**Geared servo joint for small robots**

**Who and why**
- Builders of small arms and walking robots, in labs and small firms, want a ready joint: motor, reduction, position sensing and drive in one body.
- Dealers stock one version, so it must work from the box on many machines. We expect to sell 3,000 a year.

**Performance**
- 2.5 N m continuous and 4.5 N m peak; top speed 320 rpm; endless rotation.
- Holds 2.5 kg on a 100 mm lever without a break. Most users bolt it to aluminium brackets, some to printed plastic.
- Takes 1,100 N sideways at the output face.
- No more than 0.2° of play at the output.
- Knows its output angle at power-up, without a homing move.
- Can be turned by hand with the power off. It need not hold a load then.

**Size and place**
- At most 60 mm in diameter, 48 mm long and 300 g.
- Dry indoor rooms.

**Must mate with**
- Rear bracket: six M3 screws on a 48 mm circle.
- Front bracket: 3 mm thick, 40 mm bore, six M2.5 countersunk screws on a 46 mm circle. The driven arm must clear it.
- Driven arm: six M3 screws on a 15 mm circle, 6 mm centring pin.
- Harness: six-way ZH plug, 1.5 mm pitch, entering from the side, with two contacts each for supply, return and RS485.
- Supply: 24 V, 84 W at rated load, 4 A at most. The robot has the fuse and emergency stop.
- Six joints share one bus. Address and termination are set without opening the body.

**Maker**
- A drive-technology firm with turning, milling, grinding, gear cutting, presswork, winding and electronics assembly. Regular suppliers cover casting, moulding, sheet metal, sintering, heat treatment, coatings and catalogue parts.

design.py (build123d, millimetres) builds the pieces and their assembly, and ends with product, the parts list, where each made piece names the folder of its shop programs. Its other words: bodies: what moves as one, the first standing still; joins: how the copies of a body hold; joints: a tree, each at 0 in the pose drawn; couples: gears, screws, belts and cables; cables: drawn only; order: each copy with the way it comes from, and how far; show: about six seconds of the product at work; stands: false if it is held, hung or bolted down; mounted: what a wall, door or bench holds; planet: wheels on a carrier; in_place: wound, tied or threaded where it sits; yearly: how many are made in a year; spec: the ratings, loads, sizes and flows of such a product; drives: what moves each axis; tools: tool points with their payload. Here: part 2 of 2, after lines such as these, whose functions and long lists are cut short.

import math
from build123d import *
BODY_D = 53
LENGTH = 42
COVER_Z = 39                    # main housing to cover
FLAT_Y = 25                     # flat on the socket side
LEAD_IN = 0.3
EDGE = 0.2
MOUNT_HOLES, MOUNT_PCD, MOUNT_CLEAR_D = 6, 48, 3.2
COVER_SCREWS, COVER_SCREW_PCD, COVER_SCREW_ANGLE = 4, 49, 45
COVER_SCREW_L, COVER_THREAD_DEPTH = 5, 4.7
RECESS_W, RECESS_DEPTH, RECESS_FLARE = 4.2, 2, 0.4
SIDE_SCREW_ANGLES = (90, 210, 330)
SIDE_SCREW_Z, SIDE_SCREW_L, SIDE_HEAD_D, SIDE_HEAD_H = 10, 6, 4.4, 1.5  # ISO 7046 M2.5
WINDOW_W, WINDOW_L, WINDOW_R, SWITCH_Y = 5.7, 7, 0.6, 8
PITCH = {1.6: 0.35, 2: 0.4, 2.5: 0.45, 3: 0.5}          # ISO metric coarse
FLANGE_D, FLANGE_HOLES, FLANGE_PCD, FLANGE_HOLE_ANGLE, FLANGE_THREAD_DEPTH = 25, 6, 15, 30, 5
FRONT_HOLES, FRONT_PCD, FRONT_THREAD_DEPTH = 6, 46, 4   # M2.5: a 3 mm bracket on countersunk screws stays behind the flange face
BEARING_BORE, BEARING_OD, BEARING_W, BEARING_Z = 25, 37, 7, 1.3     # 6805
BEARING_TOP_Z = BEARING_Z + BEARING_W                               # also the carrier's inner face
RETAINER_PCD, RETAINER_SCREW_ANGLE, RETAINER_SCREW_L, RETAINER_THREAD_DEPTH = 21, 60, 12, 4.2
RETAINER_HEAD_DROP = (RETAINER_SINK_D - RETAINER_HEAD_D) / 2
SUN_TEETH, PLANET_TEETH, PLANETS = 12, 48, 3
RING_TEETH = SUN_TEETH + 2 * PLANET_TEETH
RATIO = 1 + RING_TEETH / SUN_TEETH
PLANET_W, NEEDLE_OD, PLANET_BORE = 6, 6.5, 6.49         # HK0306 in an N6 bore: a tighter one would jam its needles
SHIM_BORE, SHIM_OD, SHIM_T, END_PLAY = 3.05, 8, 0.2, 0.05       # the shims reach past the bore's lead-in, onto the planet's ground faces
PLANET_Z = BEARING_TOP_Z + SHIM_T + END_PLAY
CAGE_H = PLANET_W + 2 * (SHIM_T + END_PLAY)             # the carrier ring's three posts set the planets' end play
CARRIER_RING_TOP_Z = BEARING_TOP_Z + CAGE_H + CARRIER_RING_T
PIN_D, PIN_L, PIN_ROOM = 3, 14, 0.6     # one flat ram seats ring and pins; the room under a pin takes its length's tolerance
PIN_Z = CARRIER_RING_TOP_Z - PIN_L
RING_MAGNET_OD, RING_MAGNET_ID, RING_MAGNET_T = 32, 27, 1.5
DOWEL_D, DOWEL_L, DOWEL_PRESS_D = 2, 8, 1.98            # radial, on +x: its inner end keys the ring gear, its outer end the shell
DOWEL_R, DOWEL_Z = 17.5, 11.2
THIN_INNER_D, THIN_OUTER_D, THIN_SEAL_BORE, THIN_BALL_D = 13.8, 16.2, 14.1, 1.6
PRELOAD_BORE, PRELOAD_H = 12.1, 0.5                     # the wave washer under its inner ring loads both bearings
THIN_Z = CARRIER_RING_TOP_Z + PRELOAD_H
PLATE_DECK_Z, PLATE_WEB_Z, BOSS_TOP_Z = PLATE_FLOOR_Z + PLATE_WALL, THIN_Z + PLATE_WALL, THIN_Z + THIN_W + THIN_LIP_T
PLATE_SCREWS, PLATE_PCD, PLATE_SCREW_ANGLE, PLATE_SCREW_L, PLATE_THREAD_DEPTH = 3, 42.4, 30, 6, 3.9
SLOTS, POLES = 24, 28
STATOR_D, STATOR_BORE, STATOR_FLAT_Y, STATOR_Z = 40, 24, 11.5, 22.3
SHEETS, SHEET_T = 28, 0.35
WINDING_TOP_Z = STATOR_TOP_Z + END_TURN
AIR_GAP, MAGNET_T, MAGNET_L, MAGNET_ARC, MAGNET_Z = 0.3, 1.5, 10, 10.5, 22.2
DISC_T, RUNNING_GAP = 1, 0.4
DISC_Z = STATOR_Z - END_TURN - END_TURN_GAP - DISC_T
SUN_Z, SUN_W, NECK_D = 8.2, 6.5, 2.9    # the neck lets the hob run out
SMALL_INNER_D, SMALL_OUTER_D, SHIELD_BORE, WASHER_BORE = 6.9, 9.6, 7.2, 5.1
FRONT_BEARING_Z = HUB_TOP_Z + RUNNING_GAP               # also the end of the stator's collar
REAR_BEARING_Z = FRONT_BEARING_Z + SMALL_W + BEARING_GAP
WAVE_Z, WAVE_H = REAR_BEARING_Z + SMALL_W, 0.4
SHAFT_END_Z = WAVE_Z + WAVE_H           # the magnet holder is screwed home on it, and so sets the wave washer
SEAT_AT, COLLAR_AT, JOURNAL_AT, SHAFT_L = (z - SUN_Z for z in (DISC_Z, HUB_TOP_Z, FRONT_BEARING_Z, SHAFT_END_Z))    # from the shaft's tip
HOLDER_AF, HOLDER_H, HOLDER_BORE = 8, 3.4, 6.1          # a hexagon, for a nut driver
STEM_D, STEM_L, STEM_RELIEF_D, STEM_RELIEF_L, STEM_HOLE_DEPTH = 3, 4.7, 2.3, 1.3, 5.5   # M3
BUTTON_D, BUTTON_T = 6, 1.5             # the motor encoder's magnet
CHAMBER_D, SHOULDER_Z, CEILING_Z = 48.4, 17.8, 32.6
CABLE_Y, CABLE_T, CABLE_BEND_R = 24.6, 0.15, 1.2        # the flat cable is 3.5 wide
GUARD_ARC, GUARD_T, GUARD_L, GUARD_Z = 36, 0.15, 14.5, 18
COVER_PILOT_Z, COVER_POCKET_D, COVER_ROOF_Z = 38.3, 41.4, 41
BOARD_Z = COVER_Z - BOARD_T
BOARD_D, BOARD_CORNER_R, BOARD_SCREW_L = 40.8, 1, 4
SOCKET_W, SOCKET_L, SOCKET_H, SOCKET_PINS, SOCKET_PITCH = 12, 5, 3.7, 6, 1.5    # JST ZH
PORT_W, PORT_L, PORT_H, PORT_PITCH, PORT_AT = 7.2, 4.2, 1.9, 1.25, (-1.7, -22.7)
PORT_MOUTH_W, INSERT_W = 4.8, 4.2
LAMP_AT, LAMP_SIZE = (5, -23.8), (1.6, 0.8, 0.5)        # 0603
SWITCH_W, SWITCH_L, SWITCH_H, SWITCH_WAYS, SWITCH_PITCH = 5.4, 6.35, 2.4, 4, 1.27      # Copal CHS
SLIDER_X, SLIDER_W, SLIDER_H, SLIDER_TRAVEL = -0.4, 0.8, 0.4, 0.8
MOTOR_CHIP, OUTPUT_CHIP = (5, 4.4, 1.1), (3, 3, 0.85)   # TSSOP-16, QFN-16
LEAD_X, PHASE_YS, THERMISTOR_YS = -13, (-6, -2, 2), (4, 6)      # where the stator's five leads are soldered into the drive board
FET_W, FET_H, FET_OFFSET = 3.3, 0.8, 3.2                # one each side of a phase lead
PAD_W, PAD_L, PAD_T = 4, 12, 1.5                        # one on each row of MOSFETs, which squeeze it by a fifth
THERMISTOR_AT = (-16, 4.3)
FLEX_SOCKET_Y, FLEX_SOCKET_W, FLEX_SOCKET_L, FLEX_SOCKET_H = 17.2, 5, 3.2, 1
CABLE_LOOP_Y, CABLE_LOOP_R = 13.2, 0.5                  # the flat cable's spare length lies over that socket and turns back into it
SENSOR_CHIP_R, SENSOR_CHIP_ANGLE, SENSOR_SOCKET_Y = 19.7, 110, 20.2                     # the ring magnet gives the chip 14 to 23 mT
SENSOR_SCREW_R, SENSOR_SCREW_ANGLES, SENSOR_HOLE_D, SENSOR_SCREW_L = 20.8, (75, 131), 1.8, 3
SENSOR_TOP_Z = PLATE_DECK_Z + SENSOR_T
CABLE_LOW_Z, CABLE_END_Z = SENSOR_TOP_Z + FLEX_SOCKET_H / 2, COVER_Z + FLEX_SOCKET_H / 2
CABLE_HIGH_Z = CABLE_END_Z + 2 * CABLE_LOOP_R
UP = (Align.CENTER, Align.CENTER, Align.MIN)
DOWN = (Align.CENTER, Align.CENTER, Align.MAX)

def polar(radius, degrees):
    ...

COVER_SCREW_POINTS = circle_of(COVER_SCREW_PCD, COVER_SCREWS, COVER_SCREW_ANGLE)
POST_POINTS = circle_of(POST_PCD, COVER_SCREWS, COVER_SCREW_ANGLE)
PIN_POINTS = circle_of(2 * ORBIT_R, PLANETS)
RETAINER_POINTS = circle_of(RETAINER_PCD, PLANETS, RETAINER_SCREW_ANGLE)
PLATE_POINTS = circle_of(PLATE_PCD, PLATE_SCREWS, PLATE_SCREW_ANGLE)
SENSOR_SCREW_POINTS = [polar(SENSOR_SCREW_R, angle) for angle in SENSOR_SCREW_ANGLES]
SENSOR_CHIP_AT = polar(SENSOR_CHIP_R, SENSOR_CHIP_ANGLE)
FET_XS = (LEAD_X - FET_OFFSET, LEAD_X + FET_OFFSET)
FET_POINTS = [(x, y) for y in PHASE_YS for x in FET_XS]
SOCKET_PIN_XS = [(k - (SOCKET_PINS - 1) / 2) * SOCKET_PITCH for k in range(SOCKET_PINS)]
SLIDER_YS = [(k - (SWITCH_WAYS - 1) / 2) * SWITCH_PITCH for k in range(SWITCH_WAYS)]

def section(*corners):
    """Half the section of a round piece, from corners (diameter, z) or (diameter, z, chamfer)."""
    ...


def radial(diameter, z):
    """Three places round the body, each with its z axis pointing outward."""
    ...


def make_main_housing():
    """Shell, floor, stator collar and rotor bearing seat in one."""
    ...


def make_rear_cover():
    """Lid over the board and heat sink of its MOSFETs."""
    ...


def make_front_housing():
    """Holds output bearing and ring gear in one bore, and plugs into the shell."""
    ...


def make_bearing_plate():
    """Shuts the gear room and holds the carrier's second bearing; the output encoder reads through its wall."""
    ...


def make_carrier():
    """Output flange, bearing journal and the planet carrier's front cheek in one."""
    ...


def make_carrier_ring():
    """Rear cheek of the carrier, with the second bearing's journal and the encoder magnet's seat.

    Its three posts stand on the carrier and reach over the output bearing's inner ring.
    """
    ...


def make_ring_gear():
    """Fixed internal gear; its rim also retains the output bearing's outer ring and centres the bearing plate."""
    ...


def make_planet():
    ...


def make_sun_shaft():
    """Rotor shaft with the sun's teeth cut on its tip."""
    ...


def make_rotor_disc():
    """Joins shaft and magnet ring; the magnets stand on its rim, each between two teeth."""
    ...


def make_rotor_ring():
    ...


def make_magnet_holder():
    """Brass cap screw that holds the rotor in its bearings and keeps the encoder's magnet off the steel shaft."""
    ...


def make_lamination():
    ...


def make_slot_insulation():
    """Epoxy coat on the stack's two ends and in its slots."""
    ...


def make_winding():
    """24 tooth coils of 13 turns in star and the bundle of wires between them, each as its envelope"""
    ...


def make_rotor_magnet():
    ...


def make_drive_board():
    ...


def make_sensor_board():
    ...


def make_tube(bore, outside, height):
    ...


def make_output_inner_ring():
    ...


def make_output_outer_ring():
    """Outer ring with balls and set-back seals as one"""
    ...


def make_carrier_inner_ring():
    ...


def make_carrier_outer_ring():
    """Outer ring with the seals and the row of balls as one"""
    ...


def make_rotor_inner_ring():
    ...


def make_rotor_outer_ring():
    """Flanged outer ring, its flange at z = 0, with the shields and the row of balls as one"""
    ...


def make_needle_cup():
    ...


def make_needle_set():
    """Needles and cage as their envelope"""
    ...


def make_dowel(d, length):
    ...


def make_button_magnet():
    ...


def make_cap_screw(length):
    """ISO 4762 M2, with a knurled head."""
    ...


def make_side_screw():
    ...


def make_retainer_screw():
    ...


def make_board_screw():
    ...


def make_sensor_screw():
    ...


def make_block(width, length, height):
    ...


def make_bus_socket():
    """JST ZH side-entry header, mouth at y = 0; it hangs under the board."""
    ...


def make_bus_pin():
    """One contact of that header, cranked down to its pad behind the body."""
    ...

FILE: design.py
def make_serial_socket():
    """Low three-way header, mouth toward -y."""
    with BuildPart() as socket:
        Box(PORT_W, PORT_L, PORT_H, align=UP)
        with BuildSketch(Plane.XZ.offset(PORT_L / 2)):
            with Locations((0, PORT_H / 2)):
                RectangleRounded(PORT_MOUTH_W, PORT_H, 0.5)
            Rectangle(INSERT_W, 3 * PORT_H)
        extrude(amount=-(PORT_L - 1), mode=Mode.SUBTRACT)
    return socket.part


def make_serial_insert():
    """The serial socket's dark contact carrier, with its three blades."""
    with BuildPart() as insert:
        with BuildSketch(Plane.XZ.offset(PORT_L / 2 - 0.4)):
            with Locations((0, PORT_H / 2)):
                Rectangle(INSERT_W, PORT_H)
                Rectangle(INSERT_W - 2 * EDGE, PORT_H - 0.5, mode=Mode.SUBTRACT)
            with Locations((0, 0.5)), GridLocations(PORT_PITCH, 0, 3, 1):
                Rectangle(0.3, 0.6)
        extrude(amount=-(PORT_L - 1.4))
    return insert.part


def make_switch():
    with BuildPart() as switch:
        Box(SWITCH_W, SWITCH_L, SWITCH_H, align=UP)
        chamfer(switch.edges().filter_by(Axis.Z), EDGE)
        with Locations(*[(SLIDER_X + SLIDER_TRAVEL / 2, y, SWITCH_H) for y in SLIDER_YS]):
            Box(SLIDER_W + SLIDER_TRAVEL, SLIDER_W, SLIDER_H, align=DOWN, mode=Mode.SUBTRACT)
    return switch.part


def make_flex_socket():
    """Six-way ZIF socket, mouth toward +y."""
    with BuildPart() as socket:
        Box(FLEX_SOCKET_W, FLEX_SOCKET_L, FLEX_SOCKET_H, align=UP)
        with Locations((0, FLEX_SOCKET_L / 2, FLEX_SOCKET_H / 2)):
            Box(3.6, FLEX_SOCKET_L, 0.4, mode=Mode.SUBTRACT)
    return socket.part


def make_cable_guard():
    """Film over the groove in the chamber's wall; it keeps the flat cable off the bell."""
    inside = CHAMBER_D - 2 * GUARD_T
    with BuildPart() as guard:
        revolve(section((inside, 0), (CHAMBER_D, 0), (CHAMBER_D, GUARD_L), (inside, GUARD_L)), Axis.Z, GUARD_ARC)
    return guard.part


def make_thermistor():
    with BuildPart() as bead:
        Box(1, 1.6, 0.8, align=UP)
        fillet(bead.edges().filter_by(Axis.Y), LEAD_IN)
    return bead.part


if __name__ == "__main__":
    lamination, rotor_magnet, planet = make_lamination(), make_rotor_magnet(), make_planet()
    needle_cup, needle_set = make_needle_cup(), make_needle_set()
    planet_pin, shim = make_dowel(PIN_D, PIN_L), make_tube(SHIM_BORE, SHIM_OD, SHIM_T)
    rotor_inner, rotor_outer = make_rotor_inner_ring(), make_rotor_outer_ring()
    cover_screw, side_screw, retainer_screw = make_cap_screw(COVER_SCREW_L), make_side_screw(), make_retainer_screw()
    board_screw, sensor_screw, plate_screw = make_board_screw(), make_sensor_screw(), make_cap_screw(PLATE_SCREW_L)
    mosfet, slider = make_block(FET_W, FET_W, FET_H), make_block(SLIDER_W, SLIDER_W, SLIDER_H)
    socket_pin, flex_socket, thermal_pad = make_bus_pin(), make_flex_socket(), make_block(PAD_W, PAD_L, PAD_T)
    small_bearings = [Location((0, 0, FRONT_BEARING_Z)), Location((0, 0, WAVE_Z), (180, 0, 0))]
    flex_sockets = [Location((0, FLEX_SOCKET_Y, COVER_Z), (0, 0, 180)), Location((0, SENSOR_SOCKET_Y, SENSOR_TOP_Z))]

    assembly = Compound(children=[
        Location((0, 0, 0)) * make_main_housing(),  # Main housing-1
        Location((0, 0, 0)) * make_rear_cover(),  # Rear cover-1
        Location((0, 0, 0)) * make_front_housing(),  # Front housing-1
        *[Location((x, y, LENGTH - RECESS_DEPTH)) * cover_screw for x, y in COVER_SCREW_POINTS],  # Cover screw
        *[place * side_screw for place in radial(BODY_D, SIDE_SCREW_Z)],  # Side screw
        Location((0, 0, BEARING_Z)) * make_output_outer_ring(),  # Output bearing outer ring-1
        Location((0, 0, BEARING_Z)) * make_output_inner_ring(),  # Output bearing inner ring-1
        Location((0, 0, 0)) * make_carrier(),  # Carrier-1
        Location((0, 0, BEARING_TOP_Z)) * make_ring_gear(),  # Ring gear-1
        Location((DOWEL_R, 0, DOWEL_Z), (0, 90, 0)) * make_dowel(DOWEL_D, DOWEL_L),  # Ring dowel-1
        *[Location((x, y, PIN_Z)) * planet_pin for x, y in PIN_POINTS],  # Planet pin
        *[Location((x, y, BEARING_TOP_Z + up)) * shim for up in (0, CAGE_H - SHIM_T) for x, y in PIN_POINTS],  # Thrust shim
        *[Location((x, y, PLANET_Z), (0, 0, 180 / PLANET_TEETH)) * planet for x, y in PIN_POINTS],  # Planet
        *[Location((x, y, PLANET_Z)) * needle_cup for x, y in PIN_POINTS],  # Needle bearing cup
        *[Location((x, y, PLANET_Z)) * needle_set for x, y in PIN_POINTS],  # Needle bearing rollers
        Location((0, 0, BEARING_TOP_Z)) * make_carrier_ring(),  # Carrier ring-1
        *[Location((x, y, CARRIER_RING_TOP_Z - RETAINER_HEAD_DROP)) * retainer_screw for x, y in RETAINER_POINTS],  # Retainer screw
        Location((0, 0, CARRIER_RING_TOP_Z - RING_MAGNET_T)) * make_tube(RING_MAGNET_ID, RING_MAGNET_OD, RING_MAGNET_T),  # Output encoder magnet-1
        Location((0, 0, CARRIER_RING_TOP_Z)) * make_tube(PRELOAD_BORE, THIN_INNER_D, PRELOAD_H),  # Carrier wave washer-1
        Location((0, 0, THIN_Z)) * make_carrier_outer_ring(),  # Carrier bearing outer ring-1
        Location((0, 0, THIN_Z)) * make_carrier_inner_ring(),  # Carrier bearing inner ring-1
        Location((0, 0, 0)) * make_bearing_plate(),  # Bearing plate-1
        *[Location((x, y, PLATE_DECK_Z)) * plate_screw for x, y in PLATE_POINTS],  # Plate screw
        Location((0, 0, PLATE_DECK_Z)) * make_sensor_board(),  # Sensor board-1
        Location((*SENSOR_CHIP_AT, SENSOR_TOP_Z), (0, 0, SENSOR_CHIP_ANGLE)) * make_block(*OUTPUT_CHIP),  # Output encoder-1
        *[Location((x, y, SENSOR_TOP_Z)) * sensor_screw for x, y in SENSOR_SCREW_POINTS],  # Sensor screw
        Location((0, 0, GUARD_Z), (0, 0, 90 - GUARD_ARC / 2)) * make_cable_guard(),  # Cable guard-1
        Location((0, 0, SUN_Z)) * make_sun_shaft(),  # Sun shaft-1
        Location((0, 0, DISC_Z)) * make_rotor_disc(),  # Rotor disc-1
        Location((0, 0, DISC_Z + DISC_T)) * make_rotor_ring(),  # Rotor ring-1
        *[Location((0, 0, MAGNET_Z), (0, 0, 360 * k / POLES - MAGNET_ARC / 2)) * rotor_magnet for k in range(POLES)],  # Rotor magnet
        *[place * rotor_outer for place in small_bearings],  # Rotor bearing outer ring
        *[place * rotor_inner for place in small_bearings],  # Rotor bearing inner ring
        Location((0, 0, WAVE_Z)) * make_tube(WASHER_BORE, SMALL_INNER_D, WAVE_H),  # Wave washer-1
        Location((0, 0, SHAFT_END_Z)) * make_magnet_holder(),  # Magnet holder-1
        Location((0, 0, SHAFT_END_Z + HOLDER_H - BUTTON_T)) * make_button_magnet(),  # Motor encoder magnet-1
        *[Location((0, 0, STATOR_Z + k * SHEET_T)) * lamination for k in range(SHEETS)],  # Stator lamination
        Location((0, 0, STATOR_Z)) * make_slot_insulation(),  # Slot insulation-1
        Location((0, 0, STATOR_Z)) * make_winding(),  # Stator winding-1
        Location((*THERMISTOR_AT, WINDING_TOP_Z)) * make_thermistor(),  # Thermistor-1
        Location((0, 0, BOARD_Z)) * make_drive_board(),  # Drive board-1
        *[Location((x, y, COVER_Z)) * board_screw for x, y in POST_POINTS],  # Board screw
        Location((0, 0, BOARD_Z), (0, 180, 0)) * make_block(*MOTOR_CHIP),  # Motor encoder-1
        Location((0, -FLAT_Y, BOARD_Z), (0, 180, 0)) * make_bus_socket(),  # Bus socket-1
        *[Location((x, -FLAT_Y, BOARD_Z), (0, 180, 0)) * socket_pin for x in SOCKET_PIN_XS],  # Bus socket pin
        Location((*PORT_AT, COVER_Z)) * make_serial_socket(),  # Serial socket-1
        Location((*PORT_AT, COVER_Z)) * make_serial_insert(),  # Serial socket insert-1
        Location((*LAMP_AT, COVER_Z)) * make_block(*LAMP_SIZE),  # Status lamp-1
        Location((0, SWITCH_Y, COVER_Z)) * make_switch(),  # Address switch-1
        *[Location((SLIDER_X, SWITCH_Y + y, COVER_Z + SWITCH_H - SLIDER_H)) * slider for y in SLIDER_YS],  # Switch slider
        *[place * flex_socket for place in flex_sockets],  # Flat cable socket
        *[Location((x, y, COVER_Z)) * mosfet for x, y in FET_POINTS],  # MOSFET
        *[Location((x, PHASE_YS[1], COVER_ROOF_Z - PAD_T)) * thermal_pad for x in FET_XS],  # Thermal pad
    ])


# ================================================================ product
def copies(name, count, first=1):
    return [f"{name}-{k}" for k in range(first, first + count)]


def put(what, way=(0, 0, 1), travel=15):
    return {"put": [what] if isinstance(what, str) else what, "from": list(way), "travel": travel}


def outward(name):
    return [put(copy, (*polar(1, angle), 0), 10) for copy, angle in zip(copies(name, len(SIDE_SCREW_ANGLES)), SIDE_SCREW_ANGLES)]


def made(folder, material, finish, **more):
    return {"folder": folder, "material": material, "finish": finish, **more}


def bought(name, material, finish, grams, **more):
    return {"bought": name, "material": material, "finish": finish, "grams": grams, **more}


def male_thread(d, start, length):
    return [{"male": True, "d": d, "pitch": PITCH[d], "from": [0, 0, -start], "to": [0, 0, -length]}]


def lead(d, finish, start, way, hole_y):
    """A wire from the stator, up through the floor's window, to its hole in the drive board."""
    return {"d": d, "finish": finish, "through": [["frame", start, way], *[["frame", [LEAD_X, hole_y, z], [0, 0, 1]] for z in (BOARD_Z, COVER_Z)]]}


FRONT = (0, 0, -1)
ANODISED = "#3a3a3d anodised aluminium"
OUTPUT_BEARING = "sealed ball bearing 6805-2RS C3 25x37x7"     # the aluminium journal takes up its wider clearance when warm
ROTOR_BEARING = "flanged ball bearing MF115-ZZ 5x11x4"
CARRIER_BEARING = "sealed ball bearing 6701-2RS 12x18x4"
NEEDLE_BEARING = "drawn cup needle roller bearing HK0306 3x6.5x6"
BUS_SOCKET = "connector JST ZH S6B-ZR-SM4A-TF, 6 pins, 1.5 mm pitch"
SERIAL_SOCKET = "connector, low profile, 3 pins, 1.25 mm pitch"
DIP_SWITCH = "DIP switch Copal CHS-04A, 4 ways, 1.27 mm pitch"
PLANET_NUMBERS = range(1, PLANETS + 1)
SHEETS_OVER_DOME = math.ceil((FRONT_BEARING_Z + LEAD_IN - STATOR_Z) / SHEET_T)
ON_DRIVE_BOARD = ["Motor encoder-1", "Bus socket-1", "Serial socket-1", "Serial socket insert-1", "Status lamp-1",
                  "Address switch-1", "Flat cable socket-1", *copies("Bus socket pin", SOCKET_PINS), *copies("MOSFET", len(FET_POINTS))]

product = {
    "name": "Geared servo joint MG4010E-i10",
    "yearly": 3000,
    "pieces": {
        "Main housing": made("main_housing", "aluminium 6061-T6", ANODISED),
        "Rear cover": made("rear_cover", "aluminium 6061-T6", ANODISED),
        "Front housing": made("front_housing", "aluminium 6061-T6", ANODISED),
        "Carrier": made("carrier", "aluminium 7075-T6", "aluminium"),
        "Carrier ring": made("carrier_ring", "aluminium 7075-T6", "aluminium"),
        "Ring gear": made("ring_gear", "alloy steel 42CrMo4", "steel"),
        "Planet": made("planet", "case-hardening steel 16MnCr5", "steel"),
        "Sun shaft": made("sun_shaft", "case-hardening steel 16MnCr5", "steel", threads=[
            {"male": False, "d": STEM_D, "pitch": PITCH[STEM_D], "from": [0, 0, SHAFT_L], "to": [0, 0, SHAFT_L - STEM_HOLE_DEPTH]}]),
        "Bearing plate": made("bearing_plate", "aluminium 6061-T6", ANODISED),
        "Rotor disc": made("rotor_disc", "aluminium 7075-T6", "aluminium"),
        "Rotor ring": made("rotor_ring", "structural steel S355", "zinc steel"),
        "Magnet holder": made("magnet_holder", "brass C360", "brass", threads=male_thread(STEM_D, STEM_RELIEF_L, STEM_L)),
        "Stator lamination": made("lamination", "electrical steel M270-35A", "steel"),
        "Drive board": made("drive_board", "FR4", "#4b5247 plastic"),
        "Sensor board": made("sensor_board", "FR4", "green plastic"),
        # Only the powder and the wire are bought: the hot stack is coated in a fluid bed, and then wound
        "Slot insulation": bought("electrical insulating epoxy resin powder coat, class H 180 C, 0.15 thick", "epoxy resin", "#3f7a58 plastic", 0.9),
        "Stator winding": bought("motor winding of enamelled copper wire 0.5 mm, class H 180 C, three-phase, 24 V, 3.5 A rated, 6.3 A peak",
                                 "copper", "copper", 16),
        "Rotor magnet": bought("neodymium arc magnet N45SH 10x4x1.5", "neodymium", "nickel", 0.43),
        "Motor encoder magnet": bought("samarium-cobalt disc magnet 6x1.5, diametral, 250 C", "samarium-cobalt", "nickel", 0.35),
        "Output encoder magnet": bought("neodymium ring magnet N42SH 32x27x1.5, polar anisotropic, 14 poles outside", "neodymium", "nickel", 2.6),
        "Output bearing outer ring": bought(OUTPUT_BEARING, "bearing steel 100Cr6", "steel", 15),
        "Output bearing inner ring": bought(OUTPUT_BEARING, "bearing steel 100Cr6", "steel", 7),
        "Carrier bearing outer ring": bought(CARRIER_BEARING, "bearing steel 100Cr6", "steel", 2),
        "Carrier bearing inner ring": bought(CARRIER_BEARING, "bearing steel 100Cr6", "steel", 1.1),
        "Rotor bearing outer ring": bought(ROTOR_BEARING, "bearing steel 100Cr6", "steel", 1.2),
        "Rotor bearing inner ring": bought(ROTOR_BEARING, "bearing steel 100Cr6", "steel", 0.5),
        # As sold the cup is a little oversize, and takes its size from the planet's bore; drawn nominal
        "Needle bearing cup": bought(NEEDLE_BEARING, "bearing steel 100Cr6", "steel", 0.5),
        "Needle bearing rollers": bought(NEEDLE_BEARING, "bearing steel 100Cr6", "steel", 0.4),
        # The pins are sorted to the needle bearings for 0.005 of play
        "Planet pin": bought("dowel pin ISO 8734 3x14, hardened and ground, 60 HRC", "bearing steel 100Cr6", "steel", 0.77),
        "Ring dowel": {"bought": f"ISO2338 {DOWEL_D}x{DOWEL_L}"},
        "Thrust shim": bought("hardened shim washer 3x8x0.2", "spring steel", "steel", 0.07),
        # Both wave washers are drawn as the rings that they fill when squeezed
        "Wave washer": bought("wave washer 5.1x6.9, 0.8 free height, 10 N at 0.4", "spring steel", "steel", 0.02),
        "Carrier wave washer": bought("wave washer 12.1x13.8, 1.0 free height, 25 N at 0.5", "spring steel", "steel", 0.07),
        "Cover screw": {"bought": f"ISO4762 M2x{COVER_SCREW_L}", "finish": "blackened steel"},
        "Side screw": bought(f"countersunk cross-head screw ISO 7046 M2.5x{SIDE_SCREW_L}", "stainless steel 304", "stainless steel", 0.25,
                             threads=male_thread(2.5, SIDE_HEAD_H, SIDE_SCREW_L)),
        "Retainer screw": {"bought": f"ISO10642 M2x{RETAINER_SCREW_L}"},
        "Plate screw": {"bought": f"ISO4762 M2x{PLATE_SCREW_L}"},
        "Board screw": {"bought": f"ISO7045 M2x{BOARD_SCREW_L}"},
        "Sensor screw": bought("thin-head cross-head screw M1.6x3", "stainless steel 304", "stainless steel", 0.07,
                               threads=male_thread(1.6, 0, SENSOR_SCREW_L)),
        "Motor encoder": bought("magnetic angle encoder chip MT6825, 18 bit, 3.3 V", "epoxy", "black plastic", 0.06),
        "Output encoder": bought("magnetic angle encoder chip MA600, TMR, 10 to 150 mT, 14 bit, 3.3 V", "epoxy", "black plastic", 0.03),
        "MOSFET": bought("MOSFET DMT6008LFG, 60 V, 13 A", "epoxy", "black plastic", 0.03),
        "Thermistor": bought("NTC thermistor bead 10 k", "epoxy", "black plastic", 0.01),
        "Bus socket": bought(BUS_SOCKET, "PA6T", "#b9b4a6 plastic", 0.2),
        "Bus socket pin": bought(BUS_SOCKET, "phosphor bronze", "nickel", 0.01),
        "Serial socket": bought(SERIAL_SOCKET, "PA6T", "#b9b4a6 plastic", 0.05),
        "Serial socket insert": bought(SERIAL_SOCKET, "PA6T", "#2c2c30 plastic", 0.02),
        "Flat cable socket": bought("ZIF connector Hirose FH34SRJ-6S, 6 ways, 0.5 mm pitch", "LCP", "white plastic", 0.03),
        "Status lamp": bought("chip LED 0603, green, 2 mA", "epoxy", "#c8c8c0 plastic", 0.002),
        "Address switch": bought(DIP_SWITCH, "PPS-GF40", "#4f4640 plastic", 0.14),
        "Switch slider": bought(DIP_SWITCH, "PA6T", "#c89a5a plastic", 0.001),
        "Cable guard": bought("polyimide film 15x14.5x0.15, 200 C, self-adhesive along two edges", "polyimide", "#c8862a plastic", 0.04),
        "Thermal pad": bought("self-adhesive thermal pad 4x12x1.5, 3 W/mK", "silicone", "#7f9fc0 rubber", 0.2),
    },
    "bodies": {
        "frame": ["Main housing-1"],
        "output": ["Carrier-1", "Output bearing inner ring-1", "Carrier ring-1", "Output encoder magnet-1",
                   "Carrier bearing inner ring-1", "Carrier wave washer-1",
                   *copies("Retainer screw", PLANETS), *copies("Planet pin", PLANETS), *copies("Thrust shim", 2 * PLANETS),
                   *copies("Needle bearing rollers", PLANETS)],
        "rotor": ["Sun shaft-1", "Rotor disc-1", "Rotor ring-1", *copies("Rotor magnet", POLES), *copies("Rotor bearing inner ring", 2),
                  "Wave washer-1", "Magnet holder-1", "Motor encoder magnet-1"],
        **{f"planet {k}": [f"Planet-{k}", f"Needle bearing cup-{k}"] for k in PLANET_NUMBERS},
    },
    "joins": [
        ["Output bearing outer ring-1", "Front housing-1", "press"],
        ["Output bearing inner ring-1", "Carrier-1", "press"],
        ["Carrier bearing outer ring-1", "Bearing plate-1", "press"],
        ["Ring gear-1", "Front housing-1", "press"],            # with retaining compound, which keeps it fast when the housing is hot
        ["Ring dowel-1", "Front housing-1", "press"],
        *[[pin, holder, "press"] for pin in copies("Planet pin", PLANETS) for holder in ("Carrier-1", "Carrier ring-1")],
        *[[f"Needle bearing cup-{k}", f"Planet-{k}", "press"] for k in PLANET_NUMBERS],
        ["Output encoder magnet-1", "Carrier ring-1", "glue"],  # soft silicone, cured in a centring sleeve
        ["Sun shaft-1", "Rotor disc-1", "press"],
        ["Rotor ring-1", "Rotor disc-1", "press"],              # with retaining compound
        *[[magnet, seat, "glue"] for magnet in copies("Rotor magnet", POLES) for seat in ("Rotor ring-1", "Rotor disc-1")],
        *[[ring, "Main housing-1", "press"] for ring in copies("Rotor bearing outer ring", 2)],
        ["Magnet holder-1", "Sun shaft-1", "glue"],             # high-strength thread locker: the encoder's zero must not slip
        ["Motor encoder magnet-1", "Magnet holder-1", "glue"],
        *[[f"Stator lamination-{k}", f"Stator lamination-{k + 1}", "glue"] for k in range(1, SHEETS)],     # bonding varnish
        *[[sheet, "Main housing-1", "glue"] for sheet in copies("Stator lamination", SHEETS)[SHEETS_OVER_DOME:]],
        *[["Slot insulation-1", sheet, "glue"] for sheet in copies("Stator lamination", SHEETS)],          # fused on
        ["Stator winding-1", "Slot insulation-1", "glue"],      # class H varnish
        ["Thermistor-1", "Stator winding-1", "glue"],           # class H epoxy
        *[[part, "Sensor board-1", "solder"] for part in ("Output encoder-1", "Flat cable socket-2")],
        *[[part, "Drive board-1", "solder"] for part in ON_DRIVE_BOARD],
        ["Cable guard-1", "Main housing-1", "glue"],            # its own adhesive
        *[[pad, "Rear cover-1", "glue"] for pad in copies("Thermal pad", len(FET_XS))],                    # their own adhesive
    ],
    "joints": [
        {"name": "output", "type": "hinge", "on": "frame", "moves": "output", "at": [0, 0, BEARING_Z + BEARING_W / 2], "axis": [0, 0, 1]},
        {"name": "rotor", "type": "hinge", "on": "frame", "moves": "rotor", "at": [0, 0, REAR_BEARING_Z], "axis": [0, 0, 1]},
        *[{"name": f"planet {k}", "type": "hinge", "on": "output", "moves": f"planet {k}", "at": [x, y, PLANET_Z + PLANET_W / 2], "axis": [0, 0, 1]}
          for k, (x, y) in zip(PLANET_NUMBERS, PIN_POINTS)],
    ],
    "couples": [
        {"follows": "rotor", "drive": "output", "ratio": RATIO, "between": ["Sun shaft-1", "Planet-1"], "planet": True},
        *[{"follows": f"planet {k}", "drive": "output", "ratio": -RING_TEETH / PLANET_TEETH, "between": [f"Planet-{k}", "Ring gear-1"], "planet": True}
          for k in PLANET_NUMBERS],
    ],
    # 0.08 N m/A when hot x 3.5 A rms (6.3 A at peak torque) x 10 x 90 %. 24 V gives the flange 310 rpm, and 320 with overmodulation.
    # Rated torque without a break needs a metal bracket on the housing as its heat sink; the thermistor lowers the current otherwise,
    # and the processor warns the host over the bus 20 K before that.
    "drives": [{"joint": "output", "by": ["Stator winding-1", "Rotor ring-1"], "rated": 2.5, "peak": 4.5, "speed": 1920, "brake": False}],
    "tools": [{"on": "Carrier-1", "at": [0, 0, 0], "payload_kg": 2.5}],
    # Rails: 24 V, 4 A at most, from the host's fused supply through the bus socket to the MOSFETs and the 6 V converter;
    #        6 V, 0.1 A from that converter to the gate driver and the 3.3 V converter;
    #        3.3 V, 0.08 A from that one to processor, RS485 transceiver, current amplifiers, lamp and both encoders.
    # Motor: three half bridges at 40 kHz, three phase leads, 8.9 A at the crest. Thermistor: processor input, two leads beside them.
    # Braking feeds the supply. If the rail passes 34 V, the processor turns the three lower MOSFETs on, and the winding takes the energy.
    # Motor encoder: on the drive board, on its SPI bus. Output encoder: on the same bus, by the six-way flat cable.
    # Its magnet's 7 pole pairs against the rotor's 10 turns make a vernier: the two together give the flange's angle at power-up.
    # There is no brake, fan or stop button: the host's emergency stop cuts the 24 V.
    "cables": [
        # The five sleeved leads are left long: the board is slid down them and screwed on, then they are soldered from above and clipped
        *[lead(0.9, colour, [LEAD_X, y, WINDING_TOP_Z], [0, 0, 1], y) for colour, y in zip(("red rubber", "yellow rubber", "blue rubber"), PHASE_YS)],
        *[lead(0.25, "white rubber", [THERMISTOR_AT[0] + 0.5, THERMISTOR_AT[1] + side * 0.5, WINDING_TOP_Z + 0.4], [1, 0, 0], y)
          for side, y in zip((-1, 1), THERMISTOR_YS)],
        # The flat cable is laid in its groove in the empty housing, and the guard stuck over it. Its lower end, hanging out of the mouth,
        # is latched to the sensor board; it is drawn back from above as the reducer goes on, and that spare length is its loop on the drive board.
        {"d": CABLE_T, "finish": "#c8862a plastic", "through": [
            ["frame", [0, SENSOR_SOCKET_Y, CABLE_LOW_Z], [0, 1, 0]],
            ["frame", [0, CABLE_Y - CABLE_BEND_R, CABLE_LOW_Z], [0, 1, 0]],
            ["frame", [0, CABLE_Y, CABLE_LOW_Z + CABLE_BEND_R], [0, 0, 1]],
            ["frame", [0, CABLE_Y, CABLE_HIGH_Z - CABLE_BEND_R], [0, 0, 1]],
            ["frame", [0, CABLE_Y - CABLE_BEND_R, CABLE_HIGH_Z], [0, -1, 0]],
            ["frame", [0, CABLE_LOOP_Y, CABLE_HIGH_Z], [0, -1, 0]],
            ["frame", [0, CABLE_LOOP_Y - CABLE_LOOP_R, CABLE_END_Z + CABLE_LOOP_R], [0, 0, -1]],
            ["frame", [0, CABLE_LOOP_Y, CABLE_END_Z], [0, 1, 0]],
            ["frame", [0, FLEX_SOCKET_Y, CABLE_END_Z], [0, 1, 0]]]},
    ],
    # The teeth and needles are greased before the bearing plate goes on, and every screw gets thread locker; neither is drawn
    "order": [
        {"group": "stator", "steps": [
            {"put": ["Stator lamination-1"]},
            *[put(sheet, travel=3) for sheet in copies("Stator lamination", SHEETS - 1, 2)],
            {"put": ["Slot insulation-1"], "in_place": "poured"},
            {"put": ["Stator winding-1"], "in_place": "wound"},
            put("Thermistor-1")]},
        {"group": "rotor", "steps": [
            {"put": ["Rotor disc-1"]}, put("Sun shaft-1", travel=20), put("Rotor ring-1"), put(copies("Rotor magnet", POLES))]},
        {"group": "holder", "steps": [{"put": ["Magnet holder-1"]}, put("Motor encoder magnet-1")]},
        *[{"group": f"planet {k}", "steps": [{"put": [f"Planet-{k}"]}, put([f"Needle bearing cup-{k}", f"Needle bearing rollers-{k}"])]}
          for k in PLANET_NUMBERS],
        {"group": "plate", "steps": [{"put": ["Bearing plate-1"]}, put(["Carrier bearing outer ring-1", "Carrier bearing inner ring-1"], FRONT)]},
        {"group": "sensor", "steps": [{"put": ["Sensor board-1"]}, put(["Output encoder-1", "Flat cable socket-2"])]},
        {"group": "reducer", "steps": [
            {"put": ["Front housing-1"]},
            put(["Output bearing outer ring-1", "Output bearing inner ring-1"], travel=20),
            put("Carrier-1", FRONT),
            put("Ring dowel-1", (1, 0, 0), 10),
            put("Ring gear-1"),
            put(copies("Planet pin", PLANETS), travel=20),
            put(copies("Thrust shim", PLANETS)),
            *[put(f"@planet {k}") for k in PLANET_NUMBERS],
            put(copies("Thrust shim", PLANETS, PLANETS + 1)),
            put("Carrier ring-1"),
            put(copies("Retainer screw", PLANETS), travel=20),
            put(["Output encoder magnet-1", "Carrier wave washer-1"]),
            put("@plate"),
            put(copies("Plate screw", PLATE_SCREWS)),
            put("@sensor"),
            put(copies("Sensor screw", 2))]},
        {"group": "drive", "steps": [
            {"put": ["Drive board-1"]},
            put([*copies("MOSFET", len(FET_POINTS)), "Status lamp-1", "Flat cable socket-1"]),
            put(["Serial socket-1", "Serial socket insert-1"]),
            put(["Address switch-1", *copies("Switch slider", SWITCH_WAYS)]),
            put("Motor encoder-1", FRONT),
            put(["Bus socket-1", *copies("Bus socket pin", SOCKET_PINS)], FRONT)]},
        {"group": "lid", "steps": [{"put": ["Rear cover-1"]}, put(copies("Thermal pad", len(FET_XS)), FRONT)]},
        {"put": ["Main housing-1"]},
        put(["Rotor bearing outer ring-1", "Rotor bearing inner ring-1"], FRONT, 25),
        put(["Rotor bearing outer ring-2", "Rotor bearing inner ring-2"]),
        {"put": ["Cable guard-1"], "path": [[0, -1, 0], [0, 0, -30]]},
        put("@stator", FRONT, 35),
        put("@rotor", FRONT, 30),
        put("Wave washer-1"),
        put("@holder"),
        put("@reducer", FRONT, 20),
        *outward("Side screw"),
        put("@drive"),
        put(copies("Board screw", COVER_SCREWS)),
        put("@lid"),
        put(copies("Cover screw", COVER_SCREWS)),
    ],
    "show": [
        {"move": {"output": 90}, "seconds": 1.2},
        {"move": {"output": -90}, "seconds": 1.8},
        {"move": {"output": 360}, "seconds": 3, "steady": True},
    ],
    "stands": False,
    "mounted": ["Main housing-1"],
    "spec": {
        "size": [BODY_D, BODY_D, LENGTH],
        "grams": 250,
        "volts": 24,
        "watts": 84,
        "mates": [["Main housing-1", f"PCD {MOUNT_PCD}"], ["Front housing-1", f"PCD {FRONT_PCD}"], ["Carrier-1", f"PCD {FLANGE_PCD}"]],
        "loads": [{"joint": "output", "newton_metres": 4.5}, {"on": "Carrier-1", "newtons": 1100, "way": [1, 0, 0], "at": [0, 0, 0]}],
    },
}
